Subject: pivoting nozzle coupler for washing under vehicles

Hello,

We sell pressure-washer accessories to car owners and small garages. They want to clean the underside of a vehicle without lying on the floor. We need a pivoting coupler that fits between wand and nozzle, rolls on the ground and lets the user set the jet's angle. We expect to sell about 20,000 a year at a middling price.

Both ends must suit standard 1/4 inch quick connections. The wand takes a plug of 11.61 mm diameter with a 9.40 mm locking groove and 19.4 mm clear length. Our nozzles have the same plug. They need a bore of 11.90 to 11.95 mm, locked 5.8 mm from its mouth.

The machines give up to 310 bar and 15 litres a minute, with water up to 60 °C. Burst pressure should be three times the working pressure. No passage may have less area than the wand's 3.5 mm bore, at any angle.

The user should get straight ahead and at least three other settings, spread over 120 degrees or more. He changes them by hand with the water off. Neither the angle nor the nozzle should need more than 30 N from a wet, gloved hand. People lean on the wand, so allow 20 kg (200 N) on the ground contact without the angle slipping. It must follow the wand in any direction on a workshop floor.

With the wand in line, everything must pass under a sill 100 mm off the ground. Please aim for 270 g or less, because the weight hangs at the end of a long wand. It will live in water, grit and road salt, and our dealers must be able to renew the seals with ordinary hand tools.

Our fittings works casts, forges, turns, mills, presses, brazes and finishes metal. It buys mouldings, extrusions, springs, seals, bearings, wheels and standard hardware.

Regards,
Product manager, washing accessories

# The design

**What the pump and the floor ask**

At 310 bar the water presses with 31 N/mm². On the nozzle socket's 11.92 mm bore that is 31 × 112 = 3.5 kN trying to throw the nozzle out. The other load is the user's weight, 200 N at the ground. It bends the inlet and tries to turn the joint, so the angle lock needs a solid stop.

**A leg, a cross barrel and one castor**

The nozzle sits on a straight leg. A barrel lies across the leg's top, and the inlet plug swings out of a slot in it. The ground support is mounted on the leg's side, 16.5 mm from the pivot toward the nozzle.

A pair of fixed wheels would give the lock only 200 × 16.5 mm = 3.3 Nm, but they scrub when the wand sweeps sideways. A swivel castor follows in any direction. Its wheel trails by 19.5 mm, so with the castor square to the floor the torque rises to 200 × 36 mm = 7.2 Nm at worst. I accept that and size the lock for it. With the wand in line, wheel and barrel together stand 79 mm high.

**Getting water round a turning joint**

A brass spool turns in the barrel's 18 mm bore. Feeding it from one end would be simple, but pressure on that bore would push it out with 31 × 254 = 7.9 kN. Instead the water enters a groove round the spool between two O-rings of equal diameter, so the end forces cancel and a circlip is enough to hold it. The 1.5 mm rings are squeezed into 1.25 mm, or 17%. PTFE back-up rings keep them out of the running gap.

From the plug, a 4.2 mm duct leans 10 degrees, so that it opens mostly below the plug's end. A 4 mm cross hole leads to the groove, and a 4 mm drilling runs down the leg. This drilling leans 23 degrees and passes the castor's blind hole with about 1 mm of metal between them. A rib on the leg gives it wall.

**Holding 7 Nm with a light spring**

Sloping teeth on a face would be cheap. At a radius of 6.5 mm, however, 7.2 Nm is 1.1 kN, and 45 degree teeth would turn most of that into a force pushing them apart. No thumb spring holds it. I use two pins parallel to the axis, which torque cannot push out.

The pins are 2.5 mm dowels in a sliding plunger, and they enter reamed holes in the barrel's end wall. Each carries 7200 / 13 = 554 N, or 113 MPa in shear. They enter by 2.5 mm and the button moves 3 mm. The spring gives about 8 N at rest and 16 N pressed.

Ten holes give steps of 36 degrees. Twelve would include a right angle, but would leave only 0.8 mm between holes instead of 1.4 mm. The slot allows five positions, from 108 degrees away from the castor to 36 degrees toward it. One step further toward the castor would put the wand's coupling into the castor's race.

**The inlet plug's seat**

Leaning on the wheel with the plug straight bends the plug at its seat by 200 × 41.8 mm = 8.4 Nm. The M10 × 0.75 thread alone should not take this, so the 13.5 mm neck bears on a closed ring sunk into the spool. Tightening to 12 Nm gives about 12 / (0.2 × 0.010) = 6 kN. Pressure takes off 3.2 kN. The remaining 2.8 kN keeps the ring closed up to about 8.4 Nm, which leaves no reserve. An O-ring seals the thread, so it goes in dry and comes out again.

**Gripping the nozzle**

The standard calls for a ball lock. Six 4 mm balls share the 3.5 kN, about 580 N each along the axis. A sliding sleeve holds them in the nozzle's groove, whose 30 degree flank presses each ball outward with 580 / tan 30° = 1 kN. Pulling it back 3.7 mm, against 9 to 11 N, frees them. A 30 degree cone pushes them in again.

**Making 20,000 a year**

- **Body:** hot-forged brass CW617N. Machining barrel, leg and boss from a block would turn most of it into swarf. Casting risks pores that leak at 310 bar. The dies part through barrel and leg, with 3 degrees of draft and 1 mm of stock on machined faces.
- **Spool, socket and sleeve:** turned from brass C360 bar. The spool and socket are then milled and drilled, and the sleeve is knurled.
- **Inlet plug and lock plunger:** stainless 303, because they take the wear and the highest stresses. The plug starts as 16 mm hexagon bar, which leaves its spanner flats ready-made.
- **Cap and button:** moulded ABS, chromed, which saves weight against brass. Two side slides form their snap catches through small windows in the skirts.
- **Springs:** coiled stainless wire.

The castor, O-rings, back-up rings, balls, dowels, circlip, snap ring and the ball expander that closes the duct are bought. The castor is ordered in stainless steel, with its M8 stem 8 mm long.

**Order of assembly**

1. Press the pins into the plunger, add its spring, slide it into the barrel and snap on the button.
2. Fit stopper and rings to the spool. Slide it in over the plunger's blade and fit the circlip. The bore is eased where O-rings pass an edge.
3. Put the O-ring on the inlet plug and screw it through the slot into the spool.
4. Build up the socket with seal, balls, spring, sleeve and snap ring, then put the leg's O-ring on and screw the socket on the leg.
5. Snap on the cap and screw in the castor with thread lock.

**Check against the brief**

- **Standard ends:** met. The plug is 11.61 mm with a 9.40 mm groove and 19.4 mm clear; the socket is 11.92 mm with ball centres at 5.8 mm.
- **310 bar and three times that in burst:** to be tested. Round the nozzle seal the wall is 1.75 mm over most of the groove. Mean stress is 31 × 14.5 / 3.5 = 128 MPa in work and 385 MPa at burst, close to the brass's strength of about 400 MPa. At the groove's inner end the wall thins to 1.25 mm, but only over the last 0.15 mm, where the thick floor beside it supports it. The stopper in the duct is rated at 450 bar, so its hold at 930 bar has to be proved too.
- **Passage:** shown at nominal sizes only, and by about 4%, so limits for the depths of port and plug have to be worked out, and the port's depth is to be checked on the first parts. The tightest place is where the duct opens under the plug's end, about 10 mm² against 9.6 mm². The groove offers 18 mm² over its two ways round.
- **Water at 60 °C:** within the usual range of nitrile and ABS; to be tested on the assembly.
- **Settings:** met, five over 144 degrees, but none at a right angle.
- **Hand forces:** met by calculation at button and sleeve. The button needs 16 N, or an estimated 25 N from a thumb near its edge, and the sleeve 11 N. The turning of the joint against its O-rings and the push of the nozzle into its own are to be tested.
- **200 N on the ground:** missed once the castor leans. The castor is rated at exactly 20 kg and the plug's seat has no reserve. The lock pins' centres lie only one diameter from the plunger's rim. If the castor leans 30 degrees, as it does when the jet is tilted up, the lock can see about 200 × 55 mm = 11 Nm and the plug's seat can open under pressure. Before release the castor must move from the leg to a bracket clamped on the wand, so that its load bypasses seat and lock; on the inlet plug, which can turn in the wand's coupling, the wheel would tip over. The bracket's strength and its fit on the buyer's wands have to be worked out. The model still has the castor on the leg and lacks the bracket.
- **Rolling in any direction:** missed with the jet aimed up. The castor swivels fully, but it stands square to the floor only while the jet is level. Aiming the jet up leans it, and a steep tilt can lift the wheel off the floor. On the bracket it will tilt with the wand instead, whose slope changes with the reach. The bracket must set it square to the floor at a middle slope and keep the barrel off the floor; rolling at flatter and steeper slopes is to be tested.
- **100 mm sill:** open until the height is worked out with the bracket. With the castor on the leg it is 79 mm.
- **270 g:** missed. The estimate is about 307 g, of which the castor is 67 g and brass is most of the rest. Question to the buyer: are 307 g acceptable, plus the bracket?
- **Seals with hand tools:** met. The cap levers off, plug and socket unscrew, and the spool comes out once the circlip is removed.
- **Water, grit and salt:** to be tested. A zinc-plated castor stem would touch brass and corrode first, so the castor is stainless steel, which costs more. The button's windows can let grit in, and so can the plug's open slot. Both need covers, which the model lacks.
- **Price:** not costed. Made and bought parts, with the bracket, still have to be priced for 20,000 a year.

Two wear points remain. The nozzle O-ring faces the 0.88 mm gap between the standard nose and bore, so it will need changing. Its groove must be redrawn to take a thinner O-ring with a back-up ring. The balls will also bed into the brass sleeve, which needs a harder land, such as a pressed-in stainless ring.

design.py (build123d, millimetres) builds the pieces and their assembly, and ends with product, the parts list, where each made piece names the folder of its shop programs. Its other words: bodies: what moves as one, the first standing still; joins: how the copies of a body hold; joints: a tree, each at 0 in the pose drawn; after: joints that move first; holds_by: the pair that keeps a setting, or hand, or load; flexible: thin and springy; stops: copies that meet at the end of a range; springs: their two ends; order: each copy with the way it comes from, and how far; show: about six seconds of the product at work; stands: false if it is held, hung or bolted down; mounted: what a wall, door or bench holds; carries: the load of its use; yearly: how many are made in a year; spec: the ratings, loads, sizes and flows of such a product; aside: pushed off its place meanwhile.

FILE: design.py
"""Pivoting 1/4 inch pressure-washer coupler with a push-button angle lock and a swivel castor."""
import math

from build123d import *


# Layout: the leg stands on the z axis, the barrel lies along y
PIVOT_Z = 54.5
LOCK_HOLES = 10
STEP = 360 / LOCK_HOLES
POSE = -2 * STEP  # the plug's angle from straight, positive toward the castor
SWING = (-3 * STEP, STEP)  # five lock positions
SWING_STOPS = (SWING[0] - 1, SWING[1] + 1)
PRESS = 3  # button stroke
PULL = 3.7  # sleeve stroke

# Threads: diameter, pitch
LEG_THREAD = (13.16, 1.337)  # G1/4 pipe thread
PLUG_THREAD = (10, 0.75)
STEM_THREAD = (8, 1.25)

CORD, SQUEEZED = 1.5, 1.2

# Lock plunger, measured from the back of its blade; blade, stem and pins slide in waterproof grease
BORE, DRIVE_W, GUIDE_D, WALL_T = 18, 8.5, 8, 4  # the blade runs in the barrel's bore and the spool's slot, the stem in the end wall
BLADE_D, BLADE_W, BLADE_L, LEAD_IN, SHAFT_D = BORE - 0.06, DRIVE_W - 0.05, 5.5, 0.4, GUIDE_D - 0.06
CUP_D, CUP_DEPTH = 6, 9
PIN_D, PIN_L, PIN_CIRCLE = 2.5, 8, (BORE + GUIDE_D) / 2  # two dowels midway between stem and rim, pressed in flush with the blade's back
PIN_SEAT, LOCK_HOLE_D = PIN_D - 0.02, PIN_D + 0.07  # both reamed

# Spool, measured from its near end
SPOOL_D, SPOOL_Y, END_PLAY = BORE - 0.06, -15.8, 0.1
WATER_AT, WATER_D, WATER_W = 7.6, 13.5, 4
SEAL_OFF, SEAL_D, SEAL_W, BACKUP_W = 4.5, 15.5, 3, 1
PORT_AT, PORT_SEAT, PORT_SEAT_D, PORT_TAP, PORT_CORE, PORT_FLOOR = 21.9, 5.8, 14, 10.5, 9.2, -6  # the seat lies deep enough to be a closed ring
WAY_D, DUCT_D, DUCT_L, DUCT_OFF, DUCT_LEAN = 4, 4.2, 19.5, 1.8, 10
STOPPER_D, STOPPER_L, STOPPER_SEAT = 5, 5.5, 5.7  # a ball expander, set against the step of its hole
CROSS_DEPTH = 3.5
DRIVE_AT = PORT_AT + 6.9
SPOOL_L = DRIVE_AT + PRESS + BLADE_L - END_PLAY

# Body, measured from the pivot's centre
WALL_Y = SPOOL_Y + SPOOL_L + END_PLAY
BARREL_D, FRONT, REAR = 24.5, -20.3, WALL_Y + WALL_T
FRONT_SEAT_D, FRONT_SEAT_L, REAR_SEAT_D, REAR_SEAT_L = 20.6, 6.3, 20.4, 6  # under the caps
CLIP_D, CLIP_T, CLIP_W = 19, 1, 1.1  # groove for DIN 472 18 x 1
CLIP_Y = SPOOL_Y - CLIP_W
CATCH_AT, CATCH_W = 1.2, 0.9  # groove in the mouth for the cap's fingers
EASE, RAMP, OUTLET_W = 0.3, 0.6, 4.4  # the bore is eased where an O-ring is pushed past an edge
PLUG_Y, SLOT_W, SLOT_R = SPOOL_Y + PORT_AT, 14, 5
LEG_W, LEG_R, LEG_L = 17.2, 4, 23.8
LEG_T = 16
SPIGOT_L, RELIEF_D, RELIEF_W = 11, 11.3, 2  # a pipe stud that engages 8 mm, with an O-ring in its relief
RIB_D, LEAN, RIB_Y, SEAM_R = 11, 23, -2.4, 0.2
BOSS_D, BOSS_X, BOSS_DROP = 12, 13.4, 16.5
STEM_L, STEM_TAP, STEM_DRILL, STEM_CORE = 8, 9.9, 11.8, 6.8  # for the castor's M8 stem, ordered to length
WAY_START, WAY_L = (-1.2, 2.7, -LEG_L - SPIGOT_L), 30.5  # passes the castor's blind hole
STOCK, DRAFT, BLEND = 1, 3, 0.8

# Inlet plug, measured from its tip: standard 1/4 inch pressure-washer plug (PWMA)
PLUG_D, NOSE_D, NOSE_L, NOSE_R = 11.61, 10.16, 3, 1.27
GROOVE_D, GROOVE_AT, GROOVE_L, PLUG_CLEAR = 9.4, 9, 4.5, 19.4
PLUG_AF, PLUG_HEX_L, PLUG_TURN = 16, 4, 19
PLUG_REACH, COLLAR_D, COLLAR_L = 36.8, 15.5, 0.6
# Tightened dry to 12 Nm, the neck's face carries the bending; an O-ring in the rounded relief seals
NECK_D, PLUG_SCREW_L, PLUG_RELIEF_D, PLUG_RELIEF_W, PLUG_RELIEF_R = 13.5, 9.3, 9, 2.4, 1
PLUG_BORE, PLUG_BORE_L, TAIL_BORE = 6.5, 27, 4
PLUG_L = PLUG_REACH - PORT_SEAT + PLUG_SCREW_L
PORT_GLAND_D, NUT_GLAND_D, GLAND_LEAD = PLUG_RELIEF_D + 2 * SQUEEZED, RELIEF_D + 2 * SQUEEZED, 0.2

# Cap and button, measured from the rim. The skirts are loose; two hidden fingers centre each, and two snap and rest unstrained
CAP_D, CAP_H, DOME_H, CAP_WALL, CAP_R, CAP_DRAFT = 23, 15.5, 2.8, 1.5, 1.2, 0.6
CAP_BORE = FRONT_SEAT_D + 0.4
VENT_W, VENT_H, VENT_DRAFT = 4, 1, 5  # two notches in the cap's rim drain a weep and take a screwdriver; the gate is sunk in one
FINGER_W, FINGER_T, BARB, BARB_L = 4, 1, 0.3, 1.1
EYE_T, EYE_RIM = 1.1, 1.2  # the button's snap fingers end in an eye, which takes a barb on the plunger's stem
BARB_PLAY, BARB_CLEAR = 0.2, 0.1  # with the piece on its stop, the room behind a catch and over it
LEDGE_Z, BUTTON_FINGER_L = CAP_H - 1.9, 8  # the plunger's stem bears on the ledge
PLUNGER_L = BLADE_L + WALL_T + PRESS + 0.2 + BUTTON_FINGER_L
STEM_END_D, STEM_BARB_AT, STEM_BARB_W = SHAFT_D - 2 * (BARB + BARB_CLEAR), PLUNGER_L - BUTTON_FINGER_L + EYE_RIM + BARB_PLAY, 0.6
CAP_CATCH, CATCH_DROP = FRONT_SEAT_L - CATCH_AT - BARB_PLAY, 0.1  # the cap's barbs slope, so that it can be levered off
# Two side slides form the catches through windows in the skirt: width, sill
CAP_WINDOW, BUTTON_WINDOW = (FINGER_W + 0.2, CAP_CATCH - CATCH_DROP), (3.4, LEDGE_Z - BUTTON_FINGER_L + EYE_RIM)
WINDOW_H = 1.7

# Socket, measured from its mouth: standard 1/4 inch pressure-washer socket (PWMA)
SOCKET_BORE, SOCKET_DEPTH, GLAND_D, GLAND_W, BALL_Z = 11.92, 17.65, 14.5, 2.75, 5.8
SOCKET_L, WAIST_D, NUT_AF, NUT_D, NUT_L, NUT_TURN = PIVOT_Z - LEG_L, 17, 20, 21.5, 7.3, 17
BALLS, BALL_D, BALL_AT = 6, 4, 6.6
BALL_HOLE, BALL_SEAT_AT = 4.1, 6.7  # each hole ends in a sphere about this radius, which leaves a lip all round
CAGE_D, PILOT_D, SEAT_D, SEAT_Z = 17.5, 18, 21.2, 16.6
COLLAR_Z, COLLAR_RISE = 16.9, 0.6  # the spring's seat has a shallow cone on its back
RING_WIRE, RING_Z, RING_SUNK, RING_GROOVE_W, RING_ARC = 1.4, 2.7, 0.4, 1.5, 340
RING_R = CAGE_D / 2 - RING_SUNK + RING_WIRE / 2
OUTLET_D, NUT_DEPTH, NUT_RELIEF_D = 8.5, 12, 13.5
NOZZLE_RING, LEG_RING = (9.19, 2.62), (11, CORD)  # the nozzle's is AS568-110 in 90 Shore A

# Sleeve, measured from the socket's mouth
SLEEVE_D, BAND_D, SLEEVE_L, BAND_W = 23, 24, 16.8, 3.7
KNURL_TEETH, KNURL_DEPTH, KNURL_ANGLE = 48, 0.4, 30
LAND_D, LAND_END, FREE_D = CAGE_D + 0.1, 6.8, 19.8
CAM_ANGLE = 30  # flat enough to push dry balls in
SKIRT_D = SEAT_D + 0.2  # room for the spring's swell of 0.5 and its scatter

# Springs: wire, outer diameter, active coils, free length, fitted length
BUTTON_SPRING = (0.7, 5.6, 7, 15, CUP_DEPTH + PRESS)
SLEEVE_SPRING = (1, 20.4, 2, 24, SEAT_Z - LAND_END)

# Bought stem castor, measured from its seat: the stem points up, the wheel trails toward +x
STEM_AF, STEM_CORNERS, STEM_HEX_L, STEM_TURN = 13, 14.8, 4.5, 18
RACE_D, RACE_RIM = 29.5, 8.4
ROW_BALLS, ROW_BALL_D, ROW_R, ROW_DROP = 17, 4, 10.8, 8.7
CROWN_D, CROWN_TOP, CROWN_BACK, CHEEK, SKIRT_DROP, SHEET = 31, 9.7, 23, 7.2, 16.5, 1.2
CROWN_ROWS = [(0, 3.4, 2.2), (0.8, 2.3, 0.9), (2.5, 1.1, 0.2), (4.5, 0.3, 0), (6.8, 0, 0)]  # depth, inset of skirt and of legs
TRAIL, AXLE_DROP, AXLE_D, EYE_R, RIVET_D = 19.5, 35, 6, 6.7, 8.2
FORK_W, WHEEL_W, KING_D, KEEPER_D = 21.5, 16.5, 8, 16
WHEEL_D, CORE_D, CORE_STEP_D, RIM_D, SPOKES, SPOKE_W, GATE_AT = 37, 26, 25, 19.5, 6, 1.3, (14.3, -2)
WHEEL_HUB_D, WEB_T = 10, 2

UP, DOWN = (Align.CENTER, Align.CENTER, Align.MIN), (Align.CENTER, Align.CENTER, Align.MAX)


def tan(degrees):
    return math.tan(math.radians(degrees))


def radial(degrees):
    """The direction in the barrel's cross section at this angle from straight."""
    return Vector(0, 0, 1).rotate(Axis.Y, degrees)


def duct(depth):
    """A plane across the spool's duct, at this depth, facing out."""
    way = radial(-DUCT_LEAN)
    return Plane(Vector(-DUCT_OFF, 0, 0) + way * depth, x_dir=(0, 1, 0), z_dir=-way)


def drilled(d, depth, angle=118):
    """The room that a drill leaves from z = 0 down, with its point."""
    with BuildPart() as hole:
        with BuildSketch(Plane.XZ):
            Polygon((0, 0), (0, -depth - d / 2 / tan(angle / 2)), (d / 2, -depth), (d / 2, 0), align=None)
        revolve()
    return hole.part


# Turned outlines: (radius, length along the axis)
BARREL_BORE = [(BORE / 2 + 0.4, FRONT), (BORE / 2, FRONT + 0.8), (BORE / 2, WALL_Y), (GUIDE_D / 2, WALL_Y), (GUIDE_D / 2, REAR)]
BORE_GROOVES = [(BORE + 2 * (BARB + BARB_CLEAR), FRONT + CATCH_AT, CATCH_W), (CLIP_D, CLIP_Y, CLIP_W)]
BORE_RAMPS = [[(BORE / 2 + EASE, at + width), (BORE / 2, at + width + RAMP)] for _, at, width in BORE_GROOVES]
OUTLET_EASE = [(BORE / 2 + out, SPOOL_Y + WATER_AT + along) for out, along in
               ((0, -OUTLET_W / 2 - RAMP), (EASE, -OUTLET_W / 2), (EASE, OUTLET_W / 2), (0, OUTLET_W / 2 + RAMP))]
FRONT_SEAT = [(FRONT_SEAT_D / 2 - 0.3, FRONT), (FRONT_SEAT_D / 2, FRONT + 0.3), (FRONT_SEAT_D / 2, FRONT + FRONT_SEAT_L),
              (BARREL_D / 2 + 1, FRONT + FRONT_SEAT_L)]
REAR_SEAT = [(REAR_SEAT_D / 2 - 0.3, REAR), (REAR_SEAT_D / 2, REAR - 0.3), (REAR_SEAT_D / 2, REAR - REAR_SEAT_L),
             (BARREL_D / 2 + 1, REAR - REAR_SEAT_L)]
SPIGOT = [(LEG_THREAD[0] / 2 - 0.9, -LEG_L - SPIGOT_L), (LEG_THREAD[0] / 2, -LEG_L - SPIGOT_L + 0.9),
          (LEG_THREAD[0] / 2, -LEG_L), (BARREL_D / 2, -LEG_L)]
SPOOL = [(SPOOL_D / 2 - 0.3, 0), (SPOOL_D / 2, 0.3), (SPOOL_D / 2, SPOOL_L - 0.3), (SPOOL_D / 2 - 0.3, SPOOL_L)]
SPOOL_GROOVES = [(SEAL_D, WATER_AT - SEAL_OFF, SEAL_W), (WATER_D, WATER_AT, WATER_W), (SEAL_D, WATER_AT + SEAL_OFF, SEAL_W)]
GROOVE_DEPTH, HEX_END = (PLUG_D - GROOVE_D) / 2, PLUG_CLEAR + PLUG_HEX_L
PLUG_NOSE = [(NOSE_D / 2, 0), (NOSE_D / 2, NOSE_L), (PLUG_D / 2, NOSE_L + (PLUG_D - NOSE_D) / 2 * tan(30)),
             (PLUG_D / 2, GROOVE_AT), (GROOVE_D / 2, GROOVE_AT + GROOVE_DEPTH / tan(30)), (GROOVE_D / 2, GROOVE_AT + GROOVE_L),
             (PLUG_D / 2, GROOVE_AT + GROOVE_L + GROOVE_DEPTH), (PLUG_D / 2, PLUG_CLEAR), (PLUG_AF / 2 - 0.1, PLUG_CLEAR),
             (PLUG_AF / 2 + 1.4, PLUG_CLEAR + 1.5 * tan(30))]
NECK_END, FILLET_OUT = PLUG_L - PLUG_SCREW_L, PLUG_RELIEF_D / 2 + PLUG_RELIEF_R
PLUG_TAIL = [(PLUG_THREAD[0] / 2 - 0.5, PLUG_L), (PLUG_THREAD[0] / 2, PLUG_L - 0.5), (PLUG_THREAD[0] / 2, NECK_END + PLUG_RELIEF_R),
             (FILLET_OUT, NECK_END + PLUG_RELIEF_R), (FILLET_OUT, NECK_END), (NECK_D / 2, NECK_END), (NECK_D / 2, HEX_END + COLLAR_L),
             (COLLAR_D / 2 - 0.3, HEX_END + COLLAR_L), (COLLAR_D / 2, HEX_END + COLLAR_L - 0.3), (COLLAR_D / 2, HEX_END),
             (PLUG_AF / 2 + 1.4, HEX_END - 1.5 * tan(30))]
PLUNGER = [(STEM_END_D / 2 - 0.3, PLUNGER_L), (STEM_END_D / 2, PLUNGER_L - 1),
           (STEM_END_D / 2, STEM_BARB_AT + STEM_BARB_W + (BARB + BARB_CLEAR) / tan(30)), (SHAFT_D / 2, STEM_BARB_AT + STEM_BARB_W),
           (SHAFT_D / 2, BLADE_L), (BLADE_D / 2 - 0.3, BLADE_L), (BLADE_D / 2, BLADE_L - 0.3), (BLADE_D / 2, 0)]
PLUNGER_GROOVE = (STEM_END_D, STEM_BARB_AT - EYE_RIM - 2 * BARB_PLAY, STEM_BARB_AT)
SOCKET_CAGE = [(CAGE_D / 2 - 0.5, 0), (CAGE_D / 2, 0.5), (CAGE_D / 2, LAND_END + PULL - (LAND_D - CAGE_D) / 2),
               (PILOT_D / 2, LAND_END + PULL + (PILOT_D - LAND_D) / 2), (PILOT_D / 2, SEAT_Z), (SEAT_D / 2, SEAT_Z)]
SOCKET_WAIST = [(SEAT_D / 2, COLLAR_Z), (WAIST_D / 2, COLLAR_Z + COLLAR_RISE), (WAIST_D / 2, SOCKET_L - NUT_L - 0.4), (WAIST_D / 2 + 0.4, SOCKET_L - NUT_L)]
SOCKET_NUT = [(NUT_D / 2 - 1, SOCKET_L), (NUT_D / 2, SOCKET_L - 0.8), (NUT_D / 2, SOCKET_L - NUT_L)]
NUT_GLAND = [(NUT_GLAND_D / 2 + GLAND_LEAD, SOCKET_L), (NUT_GLAND_D / 2, SOCKET_L - GLAND_LEAD / tan(30)),
             (NUT_GLAND_D / 2, SOCKET_L - RELIEF_W), (LEG_THREAD[0] / 2, SOCKET_L - RELIEF_W - (NUT_GLAND_D - LEG_THREAD[0]) / 2)]
SOCKET_MOUTH = [(SOCKET_BORE / 2 + 0.5, 0), (SOCKET_BORE / 2, 0.5), (SOCKET_BORE / 2, SOCKET_DEPTH), (OUTLET_D / 2, SOCKET_DEPTH)]
SLEEVE_OUT = [(BAND_D / 2 - 0.4, 0), (BAND_D / 2, 0.4), (BAND_D / 2, BAND_W - 0.3), (SLEEVE_D / 2, BAND_W + 0.3),
              (SLEEVE_D / 2, SLEEVE_L - BAND_W), (BAND_D / 2, SLEEVE_L - BAND_W), (BAND_D / 2, SLEEVE_L - 0.4), (BAND_D / 2 - 0.4, SLEEVE_L)]
LAND_START = RING_Z + RING_WIRE / 2 / math.sin(math.radians(CAM_ANGLE)) + (RING_R - LAND_D / 2) / tan(CAM_ANGLE)  # the cam rests on the snap ring
SLEEVE_CAM = [(FREE_D / 2 + 0.2, 0), (FREE_D / 2, 0.2), (FREE_D / 2, LAND_START - (FREE_D - LAND_D) / 2 / tan(CAM_ANGLE)), (LAND_D / 2, LAND_START)]
SLEEVE_SKIRT = [(SKIRT_D / 2 + 0.2, SLEEVE_L), (SKIRT_D / 2, SLEEVE_L - 0.2), (SKIRT_D / 2, LAND_END), (LAND_D / 2, LAND_END)]


def make_forging():
    """The body as it leaves the dies, which part in the plane of barrel and leg."""
    half, ends = LEG_W / 2, STOCK + BARREL_D / 2 * tan(DRAFT)
    rib = Plane(Location((0, RIB_Y, -LEG_L), (LEAN, 0, 0))).offset(-2)
    with BuildPart() as forging:
        with BuildSketch(Plane.XZ):  # barrel
            Circle(BARREL_D / 2)
        extrude(amount=REAR + 2 * ends, both=True)
        with BuildSketch() as leg:
            side = LEG_T / 2 - half * tan(DRAFT)
            Polygon((half, -side), (half, side), (0, LEG_T / 2), (-half, side), (-half, -side), (0, -LEG_T / 2), align=None)
            fillet(leg.vertices().filter_by(lambda v: abs(v.X) > 1), LEG_R)
        extrude(amount=-LEG_L - SPIGOT_L)
        fillet(forging.edges(Select.NEW), BLEND)
        with BuildSketch(rib):  # rib round the waterway
            Circle(RIB_D / 2)
        extrude(amount=LEG_L - 2)
        fillet(forging.edges(Select.NEW), BLEND)
        with BuildSketch(Plane.YZ.offset(BOSS_X + STOCK)):  # castor boss
            with Locations((0, -BOSS_DROP)):
                Circle(BOSS_D / 2 - 2 * STOCK * tan(DRAFT))
        extrude(amount=-half, taper=-DRAFT)
        fillet(forging.edges(Select.NEW), BLEND)
        with BuildSketch(rib):  # the trimmed flash leaves a seam along the rib
            with Locations((0, -RIB_D / 2)):
                Circle(SEAM_R)
        extrude(amount=LEG_L - 2)
        with BuildSketch(Plane.YZ):  # drafted ends, with stock
            with Locations((FRONT - ends, -LEG_L - ends)):
                Rectangle(REAR - FRONT + 2 * ends, LEG_L + BARREL_D, align=Align.MIN)
        extrude(amount=BARREL_D, both=True, taper=DRAFT, mode=Mode.INTERSECT)
        with BuildSketch(Plane.XZ):  # stub for the spigot
            stub, tip = LEG_THREAD[0] / 2 + STOCK, -LEG_L - SPIGOT_L - STOCK
            Polygon((0, -LEG_L), (0, tip - 1), (stub - 1, tip), (stub, tip + 1), (stub, -LEG_L), align=None)
        revolve()
    return forging.part


def make_body():
    with BuildPart() as body:
        add(make_forging())
        with BuildSketch(Plane.XY):  # bore, its grooves and the cap seats
            far = BARREL_D / 2 + 1
            Polygon((0, FRONT - 3), (far, FRONT - 3), *FRONT_SEAT[::-1], *BARREL_BORE, *REAR_SEAT, (far, REAR + 3), (0, REAR + 3), align=None)
            for (d, at, width), ramp in zip(BORE_GROOVES, BORE_RAMPS):
                with Locations((0, at)):
                    Rectangle(d / 2, width, align=Align.MIN)
                Polygon((0, at + width), *ramp, align=None)
            Polygon((0, SPOOL_Y + WATER_AT), *OUTLET_EASE, align=None)
        revolve(axis=Axis.Y, mode=Mode.SUBTRACT)
        with BuildSketch(Plane.XZ):  # threaded spigot and its relief
            tip = -LEG_L - SPIGOT_L
            Polygon((0, tip), (0, tip - 3), (BARREL_D / 2, tip - 3), *SPIGOT[::-1], align=None)
            with Locations((RELIEF_D / 2, -LEG_L)):
                Rectangle(2, RELIEF_W, align=(Align.MIN, Align.MAX))
        revolve(mode=Mode.SUBTRACT)
        with BuildSketch(Plane((0, PLUG_Y, 0), x_dir=radial(SWING[0]), z_dir=radial(SWING[0] - 90))):  # the plug's slot
            with Locations((BORE / 4, 0)):
                Rectangle(BARREL_D / 2 + 1 - BORE / 4, SLOT_W, align=(Align.MIN, Align.CENTER))
        revolve(axis=Axis.Y, revolution_arc=SWING[1] - SWING[0], mode=Mode.SUBTRACT)
        for end in SWING_STOPS:  # its ends stop the plug's neck
            with BuildSketch(Plane((0, PLUG_Y, 0), x_dir=(0, 1, 0), z_dir=radial(end))):
                RectangleRounded(SLOT_W, NECK_D, SLOT_R)
            extrude(amount=BARREL_D, mode=Mode.SUBTRACT)
        with Locations(Plane.ZX.offset(REAR)), PolarLocations(PIN_CIRCLE / 2, LOCK_HOLES, 90):  # lock holes
            Cylinder(LOCK_HOLE_D / 2, WALL_T, align=DOWN, mode=Mode.SUBTRACT)
        with Locations(Location((BOSS_X, 0, -BOSS_DROP), (0, 90, 0))):  # castor seat and its tapped hole
            Cylinder(BOSS_D, 2 * STOCK, align=UP, mode=Mode.SUBTRACT)
            Cylinder(STEM_THREAD[0] / 2, STEM_TAP, align=DOWN, mode=Mode.SUBTRACT)
            add(drilled(STEM_CORE, STEM_DRILL, 140), mode=Mode.SUBTRACT)
        with Locations(Location(WAY_START, (LEAN, 0, 0))):  # waterway
            Cylinder(WAY_D / 2, 2 * WAY_L, mode=Mode.SUBTRACT)
    return body.part

def make_spool():
    with BuildPart() as spool:
        with BuildSketch(Plane.XZ):
            Polygon((0, 0), *SPOOL, (0, SPOOL_L), align=None)
            for d, at, width in SPOOL_GROOVES:
                with Locations((d / 2, at)):
                    Rectangle(BORE, width, align=(Align.MIN, Align.CENTER), mode=Mode.SUBTRACT)
        revolve()
        with Locations(Location((PORT_SEAT, 0, PORT_AT), (0, 90, 0))):  # the plug's port: seat, gland and thread
            Cylinder(PORT_SEAT_D / 2, BORE, align=UP, mode=Mode.SUBTRACT)
            Cone(PORT_GLAND_D / 2, PORT_GLAND_D / 2 + GLAND_LEAD, GLAND_LEAD / tan(30), align=DOWN, mode=Mode.SUBTRACT)
            Cylinder(PORT_GLAND_D / 2, PLUG_RELIEF_W, align=DOWN, mode=Mode.SUBTRACT)
            Cylinder(PLUG_THREAD[0] / 2, PORT_TAP, align=DOWN, mode=Mode.SUBTRACT)
            Cylinder(PORT_CORE / 2, PORT_SEAT - PORT_FLOOR, align=DOWN, mode=Mode.SUBTRACT)
        with Locations(duct(0)):  # the duct leans to pass under the plug's end
            add(drilled(DUCT_D, DUCT_L), mode=Mode.SUBTRACT)
        with Locations(duct(-1)):  # the stopper's seat
            add(drilled(STOPPER_D, STOPPER_SEAT + 1), mode=Mode.SUBTRACT)
        with Locations(Location((-WATER_D / 2 - 1, 0, WATER_AT), (0, -90, 0))):  # cross hole from the water groove
            add(drilled(WAY_D, CROSS_DEPTH + 1), mode=Mode.SUBTRACT)
        with Locations((0, 0, DRIVE_AT)):  # open slot for the plunger's blade
            Box(DRIVE_W, BORE, BORE, align=UP, mode=Mode.SUBTRACT)
    return spool.part


def make_inlet_plug():
    with BuildPart() as plug:
        with BuildSketch(Plane.XZ) as section:
            Polygon((TAIL_BORE / 2, 0), *PLUG_NOSE, *PLUG_TAIL[::-1], (TAIL_BORE / 2, PLUG_L), align=None)
            fillet(section.vertices().group_by(Axis.Y)[0].sort_by(Axis.X)[-1], NOSE_R)
            with Locations((PLUG_RELIEF_D / 2, NECK_END)):
                RectangleRounded(NECK_D, PLUG_RELIEF_W, PLUG_RELIEF_R, align=Align.MIN, mode=Mode.SUBTRACT)
        revolve()
        with BuildSketch():
            RegularPolygon(PLUG_AF / 2, 6, major_radius=False)
        extrude(amount=PLUG_L, mode=Mode.INTERSECT)
        add(drilled(PLUG_BORE, PLUG_BORE_L, 140), rotation=(180, 0, 0), mode=Mode.SUBTRACT)
    return plug.part


def make_lock_plunger():
    groove_d, groove_from, groove_to = PLUNGER_GROOVE
    with BuildPart() as plunger:
        with BuildSketch(Plane.XZ):
            Polygon((0, 0), *PLUNGER[::-1], (0, PLUNGER_L), align=None)
            with Locations((groove_d / 2, groove_from)):  # behind the barb, for the button's fingers
                Rectangle(1, groove_to - groove_from, align=Align.MIN, mode=Mode.SUBTRACT)
        revolve()
        Box(BLADE_W, BORE, PLUNGER_L, align=UP, mode=Mode.INTERSECT)  # two flats make the blade
        chamfer(plunger.edges().group_by(Axis.Z)[0], LEAD_IN)
        Cylinder(CUP_D / 2, CUP_DEPTH, align=UP, mode=Mode.SUBTRACT)
        with PolarLocations(PIN_CIRCLE / 2, 2, 90):
            Cylinder(PIN_SEAT / 2, BLADE_L, align=UP, mode=Mode.SUBTRACT)
    return plunger.part


def dome(wall):
    """The outside of cap and button, or with wall the room in them."""
    edge = CAP_D / 2 - (CAP_H - DOME_H) * tan(CAP_DRAFT)
    crown = (edge**2 + DOME_H**2) / (2 * DOME_H)
    rim = CAP_BORE / 2 if wall else CAP_D / 2
    with BuildPart() as solid:
        with BuildSketch(Plane.XZ) as section:
            Polygon((0, 0), (rim, 0), (rim - CAP_H * tan(CAP_DRAFT), CAP_H), (0, CAP_H), align=None)
            with Locations((0, CAP_H - crown)):
                Circle(crown - wall, mode=Mode.INTERSECT)
            fillet(section.vertices().sort_by(Axis.X)[-2], 0.3 if wall else CAP_R)
        revolve()
    return solid.part


def fingers(face, thick, width, tip, turn):
    """Two opposite flat fingers that hang from the dome, with draft. Their sizes hold at the tip."""
    grow = 2 * (CAP_H - tip) * tan(CAP_DRAFT)
    with BuildPart() as pair:
        with BuildSketch(Plane.XY.offset(CAP_H)):
            with PolarLocations(face + thick / 2, 2, turn):
                Rectangle(thick + grow, width + grow)
        extrude(amount=tip - CAP_H, taper=CAP_DRAFT)
        add(dome(CAP_WALL / 2), mode=Mode.INTERSECT)
    return pair.part


def windows(width, sill):
    """The way of the mould's two side slides."""
    with BuildPart() as way:
        with Locations((0, 0, sill)):
            Box(width, 3 * CAP_D, WINDOW_H, align=UP)
    return way.part


def notches():
    """The land across the mould's core that leaves the two notches in the cap's rim."""
    with BuildPart() as land:
        with BuildSketch(Plane.XZ):
            Trapezoid(VENT_W, VENT_H, 90 - VENT_DRAFT, align=(Align.CENTER, Align.MIN))
        extrude(amount=1.5 * CAP_D, both=True)
    return land.part


def make_cap():
    width, sill = CAP_WINDOW
    tip, lintel = CAP_CATCH - BARB_L, sill + WINDOW_H
    lean = (CAP_H - tip) * tan(CAP_DRAFT)
    barbed = [(0, tip), (BARB, tip + RAMP), (BARB, sill), (0, CAP_CATCH), (0, lintel), (BARB, lintel), (BARB + lean, CAP_H)]
    plain = [(-BARB, tip), (0, tip + RAMP), (0, lintel), (lean, CAP_H)]
    with BuildPart() as cap:
        add(dome(0))
        add(dome(CAP_WALL), mode=Mode.SUBTRACT)
        add(windows(width, sill), mode=Mode.SUBTRACT)
        for face, turn in ((barbed, 90), (plain, 0)):  # the fingers are curved to the bore
            with BuildPart():
                with BuildSketch(Plane.XZ):
                    Polygon(*[(BORE / 2 + out, z) for out, z in (*face, (-FINGER_T - lean, CAP_H), (-FINGER_T, tip))], align=None)
                revolve()
                add(fingers(BORE / 2 - 2 * FINGER_T, 3 * FINGER_T, FINGER_W, tip, turn), mode=Mode.INTERSECT)
        add(notches(), mode=Mode.SUBTRACT)
    return cap.part


def make_button():
    width, sill = BUTTON_WINDOW
    face = SHAFT_D / 2 - BARB
    with BuildPart() as button:
        add(dome(0))
        add(dome(CAP_WALL), mode=Mode.SUBTRACT)
        add(fingers(face, EYE_T, width + 2 * EYE_RIM, sill - EYE_RIM, 90))  # snap fingers; the windows make their eyes
        add(windows(width, sill), mode=Mode.SUBTRACT)
        add(fingers(face, FINGER_T, FINGER_W, sill + WINDOW_H, 0))  # these centre it on the stem's end
        with Locations((0, 0, LEDGE_Z)):
            add(make_tube(SHAFT_D + FINGER_T, SHAFT_D - 3, CAP_WALL / 2))
    return button.part


def make_socket():
    floor = SOCKET_L - NUT_DEPTH
    with BuildPart() as socket:
        with BuildSketch(Plane.XZ):
            Polygon(*SOCKET_CAGE, *SOCKET_WAIST, *SOCKET_NUT[::-1], *NUT_GLAND, (LEG_THREAD[0] / 2, floor), (OUTLET_D / 2, floor),
                    *SOCKET_MOUTH[::-1], align=None)
            with Locations((0, floor)):  # thread relief
                Rectangle(NUT_RELIEF_D / 2, RELIEF_W, align=Align.MIN, mode=Mode.SUBTRACT)
            with Locations((0, SOCKET_DEPTH - GLAND_W)):  # O-ring groove
                Rectangle(GLAND_D / 2, GLAND_W, align=Align.MIN, mode=Mode.SUBTRACT)
            with Locations((CAGE_D / 2 - RING_SUNK, RING_Z - RING_WIRE / 2)):  # snap ring groove
                Rectangle(RING_WIRE, RING_GROOVE_W, align=Align.MIN, mode=Mode.SUBTRACT)
        revolve()
        with BuildSketch(Plane.XY.offset(SOCKET_L)):  # spanner flats
            Circle(NUT_D)
            RegularPolygon(NUT_AF / 2, 6, major_radius=False, mode=Mode.SUBTRACT)
        extrude(amount=-NUT_L, mode=Mode.SUBTRACT)
        with BuildPart(mode=Mode.PRIVATE) as hole:
            Cylinder(BALL_HOLE / 2, BALL_D + 1, align=UP)
            fillet(hole.edges().sort_by(Axis.Z)[0], BALL_D / 2)
        with PolarLocations(BALL_SEAT_AT - BALL_D / 2, BALLS):  # the balls' holes and seats
            with Locations(Location((0, 0, BALL_Z), (0, 90, 0))):
                add(hole.part, mode=Mode.SUBTRACT)
    return socket.part


def make_sleeve():
    with BuildPart() as sleeve:
        with BuildSketch(Plane.XZ):
            Polygon(*SLEEVE_OUT, *SLEEVE_SKIRT, *SLEEVE_CAM[::-1], align=None)
        revolve()
        for hand in (-1, 1):  # diamond knurl on both bands
            with Locations((0, 0, BAND_W / 2), (0, 0, SLEEVE_L - BAND_W / 2)), PolarLocations(BAND_D / 2 - KNURL_DEPTH, KNURL_TEETH):
                with Locations(Rot(hand * KNURL_ANGLE, 0, -45)):
                    Box(1, 1, 1.6 * BAND_W, align=(Align.MIN, Align.MIN, Align.CENTER), mode=Mode.SUBTRACT)
    return sleeve.part


def make_snap_ring():
    with BuildPart() as ring:
        Torus(RING_R, RING_WIRE / 2, major_angle=RING_ARC)
    return ring.part


def make_tube(outer, inner, length):
    with BuildPart() as tube:
        Cylinder(outer / 2, length, align=UP)
        Hole(inner / 2)
    return tube.part


def make_button_spring():
    wire, outer, _, _, fitted = BUTTON_SPRING
    return make_tube(outer, outer - 2 * wire, fitted)


def make_sleeve_spring():
    wire, outer, _, _, fitted = SLEEVE_SPRING
    return make_tube(outer, outer - 2 * wire, fitted)


def make_o_ring(bore, cord):
    with BuildPart() as ring:
        Torus((bore + cord) / 2, cord / 2)
    return ring.part


def make_backup_ring():
    with BuildPart() as ring:
        add(make_tube(BORE, SEAL_D, BACKUP_W))
        with Locations(Location((BORE / 2, 0, BACKUP_W / 2), (30, 0, 0))):  # scarf cut
            Box(BORE / 2, 4, 0.1, mode=Mode.SUBTRACT)
    return ring.part


def make_circlip():
    with BuildPart() as clip:
        with BuildSketch():
            Circle(CLIP_D / 2)
            with Locations((0, -0.4)):
                Circle(CLIP_D / 2 - 1.8, mode=Mode.SUBTRACT)
            with Locations((-4, -6), (4, -6)):  # lugs
                Circle(2)
                Circle(1, mode=Mode.SUBTRACT)
            Rectangle(4.6, CLIP_D, align=(Align.CENTER, Align.MAX), mode=Mode.SUBTRACT)
        extrude(amount=CLIP_T)
    return clip.part


def make_stopper():
    with BuildPart() as expander:
        Cylinder(STOPPER_D / 2 + 0.02, STOPPER_L, align=UP)  # the sleeve, swollen into its hole
        with Locations((0, 0, STOPPER_L)):
            Cylinder(BALL_D / 2, 2, align=DOWN, mode=Mode.SUBTRACT)
        with Locations((0, 0, STOPPER_L - 2.4)):  # the ball that swells it
            Sphere(BALL_D / 2)
    return expander.part


def make_lock_pin():
    with BuildPart() as pin:
        Cylinder(PIN_D / 2, PIN_L, align=UP)
        chamfer(pin.edges().filter_by(GeomType.CIRCLE), PIN_D / 10)
    return pin.part


def make_lock_ball():
    with BuildPart() as ball:
        Sphere(BALL_D / 2)
    return ball.part


def make_castor_stem():
    under = CROWN_TOP + SHEET + 0.1
    with BuildPart() as stem:
        with BuildSketch(Plane.XZ) as section:
            Rectangle(STEM_CORNERS / 2, STEM_HEX_L, align=(Align.MIN, Align.MAX))
            fillet(section.vertices().group_by(Axis.X)[-1], 1.1)
        revolve()
        with BuildSketch():
            RegularPolygon(STEM_AF / 2, 6, major_radius=False, rotation=STEM_TURN)
        extrude(amount=-STEM_HEX_L, mode=Mode.INTERSECT)
        Cylinder(STEM_THREAD[0] / 2, STEM_L, align=UP)
        chamfer(stem.edges().sort_by(Axis.Z)[-1], 0.8)
        Cylinder(KING_D / 2, under, align=DOWN)
        with Locations((0, 0, -under)):  # the lower race and its balls, staked on the kingpin
            Cylinder(KEEPER_D / 2, SHEET, align=DOWN)
    return stem.part


def make_castor_race():
    with BuildPart() as race:
        with BuildSketch(Plane.XZ) as section:
            Polygon((KING_D / 2, -STEM_HEX_L), (KING_D / 2, -STEM_HEX_L - SHEET), (ROW_R, -STEM_HEX_L - SHEET), (RACE_D / 2 - 1, -RACE_RIM),
                    (RACE_D / 2, -RACE_RIM), (RACE_D / 2, -RACE_RIM + 1.9), (RACE_D / 2 - 2.4, -STEM_HEX_L), align=None)
            fillet(section.vertices().group_by(Axis.X)[-1].sort_by(Axis.Y)[-1], 2)
            fillet(section.vertices().group_by(Axis.Y)[-1].sort_by(Axis.X)[-1], 2)
            with Locations((ROW_R, -ROW_DROP)):
                Circle(ROW_BALL_D / 2, mode=Mode.SUBTRACT)
        revolve()
    return race.part


def make_castor_balls():
    with BuildPart() as row:
        with Locations((0, 0, -ROW_DROP)):
            Torus(ROW_R, 0.5)  # the grease between the balls
            with PolarLocations(ROW_R, ROW_BALLS):
                Sphere(ROW_BALL_D / 2 - 0.05, rotation=(90, 0, 0))
    return row.part


def fork_form(wall):
    """The drawn shape of crown, skirt and legs, inset by wall."""
    with BuildPart() as form:
        for depth, skirt, legs in CROWN_ROWS:
            with BuildSketch(Plane.XY.offset(-CROWN_TOP - wall - depth)) as plan:
                Circle(CROWN_D / 2 - skirt - wall)
                Rectangle(TRAIL + 2 * EYE_R, FORK_W - 2 * (legs + wall), align=(Align.MIN, Align.CENTER))
                fillet(plan.vertices().group_by(Axis.X)[0], 8)
        loft()
        extrude(form.faces().sort_by(Axis.Z)[0], AXLE_DROP)
    return form.part


def make_castor_fork():
    with BuildPart() as fork:
        add(fork_form(0))
        add(fork_form(SHEET), mode=Mode.SUBTRACT)
        with BuildSketch(Plane.XZ) as side:
            lip = -CROWN_TOP - 2.2
            Polygon((-CHEEK, -SKIRT_DROP), (CROWN_BACK - 1.6, lip), (0, lip), align=None)
            with Locations((TRAIL, -AXLE_DROP)):
                Circle(EYE_R)
            make_hull()
            Polygon((-CROWN_D, 0), (-CROWN_D, -SKIRT_DROP), (0, -SKIRT_DROP), (CROWN_BACK - 1.6, lip), (CROWN_BACK, lip), (CROWN_BACK, 0), align=None)
            fillet(side.vertices().sort_by_distance((-CHEEK, -SKIRT_DROP))[0], 8)
        extrude(amount=CROWN_D, both=True, mode=Mode.INTERSECT)
        with Locations((0, 0, -ROW_DROP)):
            Torus(ROW_R, ROW_BALL_D / 2, mode=Mode.SUBTRACT)
        Cylinder(KING_D / 2 + 0.1, 2 * SKIRT_DROP, mode=Mode.SUBTRACT)
        with Locations(Location((TRAIL, 0, -AXLE_DROP), (90, 0, 0))):
            Cylinder(AXLE_D / 2, 2 * FORK_W, mode=Mode.SUBTRACT)
    return fork.part


def make_castor_axle():
    roll = 0.8
    with BuildPart() as rivet:
        Cylinder(AXLE_D / 2, FORK_W)
        with Locations((0, 0, -FORK_W / 2)):  # head
            Cylinder(RIVET_D / 2, 1.5, align=DOWN)
        fillet(rivet.edges().sort_by(Axis.Z)[0], 1.2)
        with Locations((0, 0, FORK_W / 2)):  # hollow end, rolled over
            add(make_tube(RIVET_D, AXLE_D - 1, roll + 0.4))
            add(drilled(AXLE_D - 1, 1.5), mode=Mode.SUBTRACT)
        fillet(rivet.edges().group_by(Axis.Z)[-1], roll - 0.05)
    return rivet.part


def make_castor_core():
    with BuildPart() as core:
        Cylinder(CORE_D / 2, WHEEL_W - 1.2)
        Cylinder(CORE_STEP_D / 2, WHEEL_W - 0.6)
        Hole(RIM_D / 2)
        Cylinder(RIM_D / 2, WEB_T)
        Cylinder(WHEEL_HUB_D / 2, FORK_W - 2 * SHEET - 0.4)
        with PolarLocations(CORE_D / 4, SPOKES, 30):
            Box(RIM_D / 2, SPOKE_W, WHEEL_W - 3)
        Hole(AXLE_D / 2 + 0.1)
    return core.part


def make_castor_tyre():
    with BuildPart() as tyre:
        Cylinder(WHEEL_D / 2, WHEEL_W)
        chamfer(tyre.edges().filter_by(GeomType.CIRCLE), 1.4)
        fillet(tyre.edges().filter_by(GeomType.CIRCLE), 2)
        Hole(CORE_D / 2)
        chamfer(tyre.edges(Select.LAST).filter_by(GeomType.CIRCLE), 0.3)
        with Locations((*GATE_AT, WHEEL_W / 2)):  # the mould's gate mark
            Torus(0.6, 0.25, mode=Mode.SUBTRACT)
    return tyre.part

if __name__ == "__main__":
    pivot = Pos(0, 0, PIVOT_Z)
    spool = Plane((0, SPOOL_Y, PIVOT_Z), x_dir=radial(POSE), z_dir=(0, 1, 0)).location
    plunger = spool * Pos(0, 0, DRIVE_AT + PRESS)
    socket = Rot(0, 0, NUT_TURN + 30)
    castor = Plane((BOSS_X, 0, PIVOT_Z - BOSS_DROP), x_dir=(0, 0, -1), z_dir=(-1, 0, 0)).location
    axle = castor * Location((TRAIL, 0, -AXLE_DROP), (-90, 0, 0))
    pin, o_ring, backup, ball = make_lock_pin(), make_o_ring(BORE - 2 * CORD, CORD), make_backup_ring(), make_lock_ball()
    assembly = Compound(children=[
        pivot * make_body(),  # Body-1
        spool * make_spool(),  # Spool-1
        spool * Location((PLUG_REACH, 0, PORT_AT), (0, -90, -PLUG_TURN)) * make_inlet_plug(),  # Inlet plug-1
        spool * Location((PORT_SEAT - PLUG_RELIEF_W / 2, 0, PORT_AT), (0, 90, 0)) * make_o_ring(PLUG_RELIEF_D, CORD),  # Plug O-ring-1
        spool * duct(STOPPER_SEAT).location * make_stopper(),  # Stopper-1
        *[spool * Pos(0, 0, WATER_AT + side * (SEAL_OFF - BACKUP_W / 2)) * o_ring for side in (-1, 1)],  # Pivot O-ring
        *[spool * Pos(0, 0, WATER_AT + side * (SEAL_OFF + (SEAL_W - BACKUP_W) / 2) - BACKUP_W / 2) * backup for side in (-1, 1)],  # Back-up ring
        pivot * Location((0, CLIP_Y, 0), (-90, 0, 0)) * make_circlip(),  # Circlip-1
        plunger * make_lock_plunger(),  # Lock plunger-1
        *[plunger * place * pin for place in PolarLocations(PIN_CIRCLE / 2, 2, 90)],  # Lock pin
        spool * Pos(0, 0, DRIVE_AT) * make_button_spring(),  # Button spring-1
        plunger * Pos(0, 0, PLUNGER_L - LEDGE_Z) * make_button(),  # Button-1
        pivot * Location((0, FRONT + FRONT_SEAT_L, 0), (90, 0, 0)) * make_cap(),  # Cap-1
        Pos(0, 0, SOCKET_L - RELIEF_W / 2) * make_o_ring(*LEG_RING),  # Leg O-ring-1
        socket * make_socket(),  # Socket-1
        Location() * make_sleeve(),  # Sleeve-1
        *[socket * Pos(0, 0, BALL_Z) * place * ball for place in PolarLocations(BALL_AT, BALLS)],  # Lock ball
        Pos(0, 0, LAND_END) * make_sleeve_spring(),  # Sleeve spring-1
        Pos(0, 0, RING_Z) * make_snap_ring(),  # Snap ring-1
        Pos(0, 0, SOCKET_DEPTH - GLAND_W / 2) * make_o_ring(*NOZZLE_RING),  # Nozzle O-ring-1
        castor * make_castor_stem(),  # Castor stem-1
        castor * make_castor_race(),  # Castor race-1
        castor * make_castor_balls(),  # Castor balls-1
        castor * make_castor_fork(),  # Castor fork-1
        axle * make_castor_axle(),  # Castor axle-1
        axle * make_castor_core(),  # Castor wheel-1
        axle * make_castor_tyre(),  # Castor tyre-1
    ])

BAR, WHEEL_LOAD = 310, 200  # ratings: working pressure, newtons on the wheel
CASTOR = "swivel stem castor 37 x 16.5, M8 x 8, 20 kg, stainless"
BALL_NUMBERS, BALL_OUT = range(1, BALLS + 1), (FREE_D - BALL_D) / 2 - BALL_AT
BALL_WAYS = {n: Vector(1, 0, 0).rotate(Axis.Z, NUT_TURN + 30 + (n - 1) * 360 / BALLS) for n in BALL_NUMBERS}
STOPPER_WAY = radial(POSE) * duct(0).z_dir.X + Vector(0, duct(0).z_dir.Z, 0)


def thread(male, size, start, end):
    return {"male": male, "d": size[0], "pitch": size[1], "from": start, "to": end}


product = {
    "name": "Pivoting pressure-washer coupler with castor",
    "yearly": 20000,
    "pieces": {
        "Body": {"folder": "body", "material": "brass CW617N", "finish": "brass", "threads": [
            thread(True, LEG_THREAD, [0, 0, -LEG_L - RELIEF_W], [0, 0, -LEG_L - SPIGOT_L]),
            thread(False, STEM_THREAD, [BOSS_X, 0, -BOSS_DROP], [BOSS_X - STEM_TAP, 0, -BOSS_DROP])]},
        "Spool": {"folder": "spool", "material": "brass C360", "finish": "brass", "threads": [
            thread(False, PLUG_THREAD, [PORT_SEAT - PLUG_RELIEF_W, 0, PORT_AT], [PORT_SEAT - PORT_TAP, 0, PORT_AT])]},
        "Inlet plug": {"folder": "inlet_plug", "material": "stainless steel 303", "finish": "stainless steel", "threads": [
            thread(True, PLUG_THREAD, [0, 0, NECK_END + PLUG_RELIEF_W], [0, 0, PLUG_L])]},
        "Lock plunger": {"folder": "lock_plunger", "material": "stainless steel 303", "finish": "stainless steel"},
        "Cap": {"folder": "cap", "material": "ABS", "finish": "chrome"},
        "Button": {"folder": "button", "material": "ABS", "finish": "chrome"},
        "Socket": {"folder": "socket", "material": "brass C360", "finish": "brass", "threads": [
            thread(False, LEG_THREAD, [0, 0, SOCKET_L - RELIEF_W], [0, 0, SOCKET_L - NUT_DEPTH + RELIEF_W])]},
        "Sleeve": {"folder": "sleeve", "material": "brass C360", "finish": "brass"},
        "Button spring": {"folder": "button_spring", "material": "stainless spring steel 301", "finish": "stainless steel"},
        "Sleeve spring": {"folder": "sleeve_spring", "material": "stainless spring steel 301", "finish": "stainless steel"},
        "Snap ring": {"bought": "round wire snap ring, on a shaft 17.5, wire 1.4, stainless", "material": "stainless spring steel 301", "finish": "stainless steel", "grams": 0.65, "flexible": True},
        "Stopper": {"bought": "ball expander sealing plug 5 x 5.5, stainless, 450 bar", "material": "stainless steel 303", "finish": "stainless steel", "grams": 0.7},
        "Lock pin": {"bought": "ISO2338 2.5x8", "material": "stainless steel 303", "finish": "stainless steel"},
        "Lock ball": {"bought": "BALL 4", "material": "stainless steel 420", "finish": "stainless steel"},
        "Pivot O-ring": {"bought": "ORING 15x1.5", "material": "rubber NBR"},
        "Plug O-ring": {"bought": "ORING 9x1.5", "material": "rubber NBR"},
        "Leg O-ring": {"bought": "ORING 11x1.5", "material": "rubber NBR"},
        "Nozzle O-ring": {"bought": "ORING 9.19x2.62", "material": "rubber NBR"},
        "Back-up ring": {"bought": "PTFE back-up ring 15.5 x 18 x 1, scarf-cut", "material": "PTFE", "finish": "white plastic", "grams": 0.15, "flexible": True},
        "Circlip": {"bought": "bore circlip DIN 472 18 x 1, stainless", "material": "stainless spring steel 301", "finish": "stainless steel", "grams": 0.74, "flexible": True},
        "Castor stem": {"bought": CASTOR, "material": "stainless steel 304", "finish": "stainless steel", "grams": 13,
                        "threads": [thread(True, STEM_THREAD, [0, 0, 0], [0, 0, STEM_L])]},
        "Castor race": {"bought": CASTOR, "material": "stainless steel 304", "finish": "stainless steel", "grams": 8},
        "Castor balls": {"bought": CASTOR, "material": "stainless steel 420", "finish": "stainless steel", "grams": 4},
        "Castor fork": {"bought": CASTOR, "material": "stainless steel 304", "finish": "stainless steel", "grams": 22},
        "Castor axle": {"bought": CASTOR, "material": "stainless steel 304", "finish": "stainless steel", "grams": 5},
        "Castor wheel": {"bought": CASTOR, "material": "PP", "finish": "#262626 plastic", "grams": 5},
        "Castor tyre": {"bought": CASTOR, "material": "TPU", "finish": "black plastic", "grams": 10},
    },
    "bodies": {
        "body": ["Body-1"],
        "spool": ["Spool-1", "Inlet plug-1", "Plug O-ring-1", "Stopper-1", "Pivot O-ring-1", "Pivot O-ring-2",
                  "Back-up ring-1", "Back-up ring-2", "Button spring-1"],
        "button": ["Lock plunger-1", "Lock pin-1", "Lock pin-2", "Button-1"],
        "sleeve": ["Sleeve-1"],
        **{f"ball {n}": [f"Lock ball-{n}"] for n in BALL_NUMBERS},
        "fork": ["Castor fork-1", "Castor axle-1"],
        "wheel": ["Castor wheel-1", "Castor tyre-1"],
    },
    "joins": [
        ["Cap-1", "Body-1", "snap"], ["Button-1", "Lock plunger-1", "snap"],
        ["Lock pin-1", "Lock plunger-1", "press"], ["Lock pin-2", "Lock plunger-1", "press"], ["Stopper-1", "Spool-1", "press"],
        ["Castor stem-1", "Body-1", "glue"],  # screwed in with thread lock
    ],
    "joints": [
        {"name": "swing", "type": "hinge", "on": "body", "moves": "spool", "at": [0, PLUG_Y, PIVOT_Z], "axis": [0, 1, 0],
         "range": [end - POSE for end in SWING_STOPS], "after": {"press": PRESS}, "holds_by": ["Lock pin-1", "Body-1"]},
        {"name": "press", "type": "slide", "on": "spool", "moves": "button", "at": [0, REAR, PIVOT_Z], "axis": [0, -1, 0], "range": [0, PRESS]},
        # The sleeve and the balls are also free to turn; the nozzle's plug pushes the balls out and the sleeve's cone pushes them in
        {"name": "pull", "type": "slide", "on": "body", "moves": "sleeve", "at": [0, 0, BALL_Z], "axis": [0, 0, 1], "range": [0, PULL]},
        *[{"name": f"ball {n}", "type": "slide", "on": "body", "moves": f"ball {n}", "at": way * BALL_AT + Vector(0, 0, BALL_Z), "axis": way,
           "range": [0, BALL_OUT], "after": {"pull": PULL}, "holds_by": "load"} for n, way in BALL_WAYS.items()],
        {"name": "swivel", "type": "hinge", "on": "body", "moves": "fork", "at": [BOSS_X + ROW_DROP, 0, PIVOT_Z - BOSS_DROP], "axis": [1, 0, 0]},
        {"name": "wheel", "type": "hinge", "on": "fork", "moves": "wheel", "at": [BOSS_X + AXLE_DROP, 0, PIVOT_Z - BOSS_DROP - TRAIL], "axis": [0, 1, 0]},
    ],
    "stops": [
        *[{"joint": "swing", "at": end - POSE, "between": ["Inlet plug-1", "Body-1"]} for end in SWING_STOPS],
        {"joint": "press", "at": 0, "between": ["Lock plunger-1", "Body-1"]},
        {"joint": "press", "at": PRESS, "between": ["Lock plunger-1", "Spool-1"]},
        {"joint": "pull", "at": 0, "between": ["Sleeve-1", "Snap ring-1"]},
        {"joint": "pull", "at": PULL, "between": ["Sleeve-1", "Socket-1"]},
        *[{"joint": f"ball {n}", "at": at, "between": [f"Lock ball-{n}", stop]} for n in BALL_NUMBERS for at, stop in ((0, "Socket-1"), (BALL_OUT, "Sleeve-1"))],
    ],
    "springs": [
        {"copy": "Button spring-1", "from": ["spool", [0, SPOOL_Y + DRIVE_AT, PIVOT_Z]], "to": ["button", [0, WALL_Y - BLADE_L + CUP_DEPTH, PIVOT_Z]]},
        {"copy": "Sleeve spring-1", "from": ["body", [0, 0, SEAT_Z]], "to": ["sleeve", [0, 0, LAND_END]]},
    ],
    "order": [
        {"put": ["Body-1"]},
        {"group": "plunger", "steps": [
            {"put": ["Lock plunger-1"]},
            {"put": ["Lock pin-1", "Lock pin-2"], "from": [0, -1, 0], "travel": 10},
            {"put": ["Button spring-1"], "from": [0, -1, 0], "travel": 14}]},
        {"put": ["@plunger"], "from": [0, -1, 0], "travel": 60},
        {"put": ["Button-1"], "from": [0, 1, 0], "travel": 12},  # it keeps the plunger in the body, with its pins in two lock holes
        {"group": "spool", "steps": [
            {"put": ["Spool-1"]},
            {"put": ["Stopper-1"], "from": STOPPER_WAY, "travel": 8},
            # The rings are stretched over the lands into their grooves
            {"put": ["Back-up ring-1", "Back-up ring-2"], "from": [0, -1, 0], "travel": 18},
            {"put": ["Pivot O-ring-1", "Pivot O-ring-2"], "from": [0, -1, 0], "travel": 18}]},
        {"put": ["@spool"], "from": [0, -1, 0], "travel": 50},
        {"put": ["Circlip-1"], "from": [0, -1, 0], "travel": 6},
        {"group": "plug", "steps": [
            {"put": ["Inlet plug-1"]},
            {"put": ["Plug O-ring-1"], "from": -radial(POSE), "travel": 10}]},
        {"put": ["@plug"], "from": radial(POSE), "travel": 18},
        {"put": ["Leg O-ring-1"], "from": [0, 0, -1], "travel": 12},
        {"group": "socket", "steps": [
            {"put": ["Socket-1"]},
            {"put": ["Nozzle O-ring-1"], "from": [0, 0, -1], "travel": 20},
            *[{"put": [f"Lock ball-{n}"], "from": way, "travel": 6} for n, way in BALL_WAYS.items()],
            {"put": ["Sleeve spring-1"], "from": [0, 0, -1], "travel": 20},
            {"put": ["Sleeve-1"], "from": [0, 0, -1], "travel": 20},
            {"put": ["Snap ring-1"], "from": [0, 0, -1], "travel": 5, "aside": {"Sleeve-1": [0, 0, PULL]}}]},
        {"put": ["@socket"], "from": [0, 0, -1], "travel": 12},
        {"put": ["Cap-1"], "from": [0, -1, 0], "travel": 8},
        {"put": [f"Castor {part}-1" for part in ("stem", "race", "balls", "fork", "axle", "wheel", "tyre")], "from": [1, 0, 0], "travel": 12},
    ],
    "show": [
        {"move": {"press": PRESS}, "seconds": 0.4},
        {"move": {"swing": 3 * STEP}, "seconds": 1.2},
        {"move": {"press": 0}, "seconds": 0.4},
        {"move": {"pull": PULL}, "seconds": 0.5},
        {"move": {"pull": 0}, "seconds": 0.4},
        {"move": {"press": PRESS}, "seconds": 0.3},
        {"move": {"swing": 0}, "seconds": 1},
        {"move": {"press": 0}, "seconds": 0.3},
        {"move": {"swivel": 360, "wheel": 720}, "seconds": 2},
    ],
    "stands": False,
    "mounted": ["Inlet plug-1"],  # in the socket of a hand-held wand; in use the plug stays and the body swings
    "carries": [{"on": ["Castor tyre-1"], "newtons": WHEEL_LOAD, "way": [-1, 0, 0]}],
    "spec": {
        "size": [103, None, 70],
        "grams": 264,
        "loads": [*[{"in": copy, "bar": BAR} for copy in ("Body-1", "Spool-1", "Inlet plug-1", "Socket-1")],
                  {"joint": "swing", "newton_metres": WHEEL_LOAD * (BOSS_DROP + TRAIL) / 1000}],
        "work": [{"drive": "press", "by": "finger", "out": "press", "travel": PRESS}, {"drive": "pull", "by": "hand", "out": "pull", "travel": PULL}],
        "flows": [{"of": "water", "bar": BAR, "in": Vector(0, PLUG_Y, PIVOT_Z) + radial(POSE) * (PLUG_REACH - NOSE_L), "out": [0, 0, 2], "bore": 3.5}],
    },
}
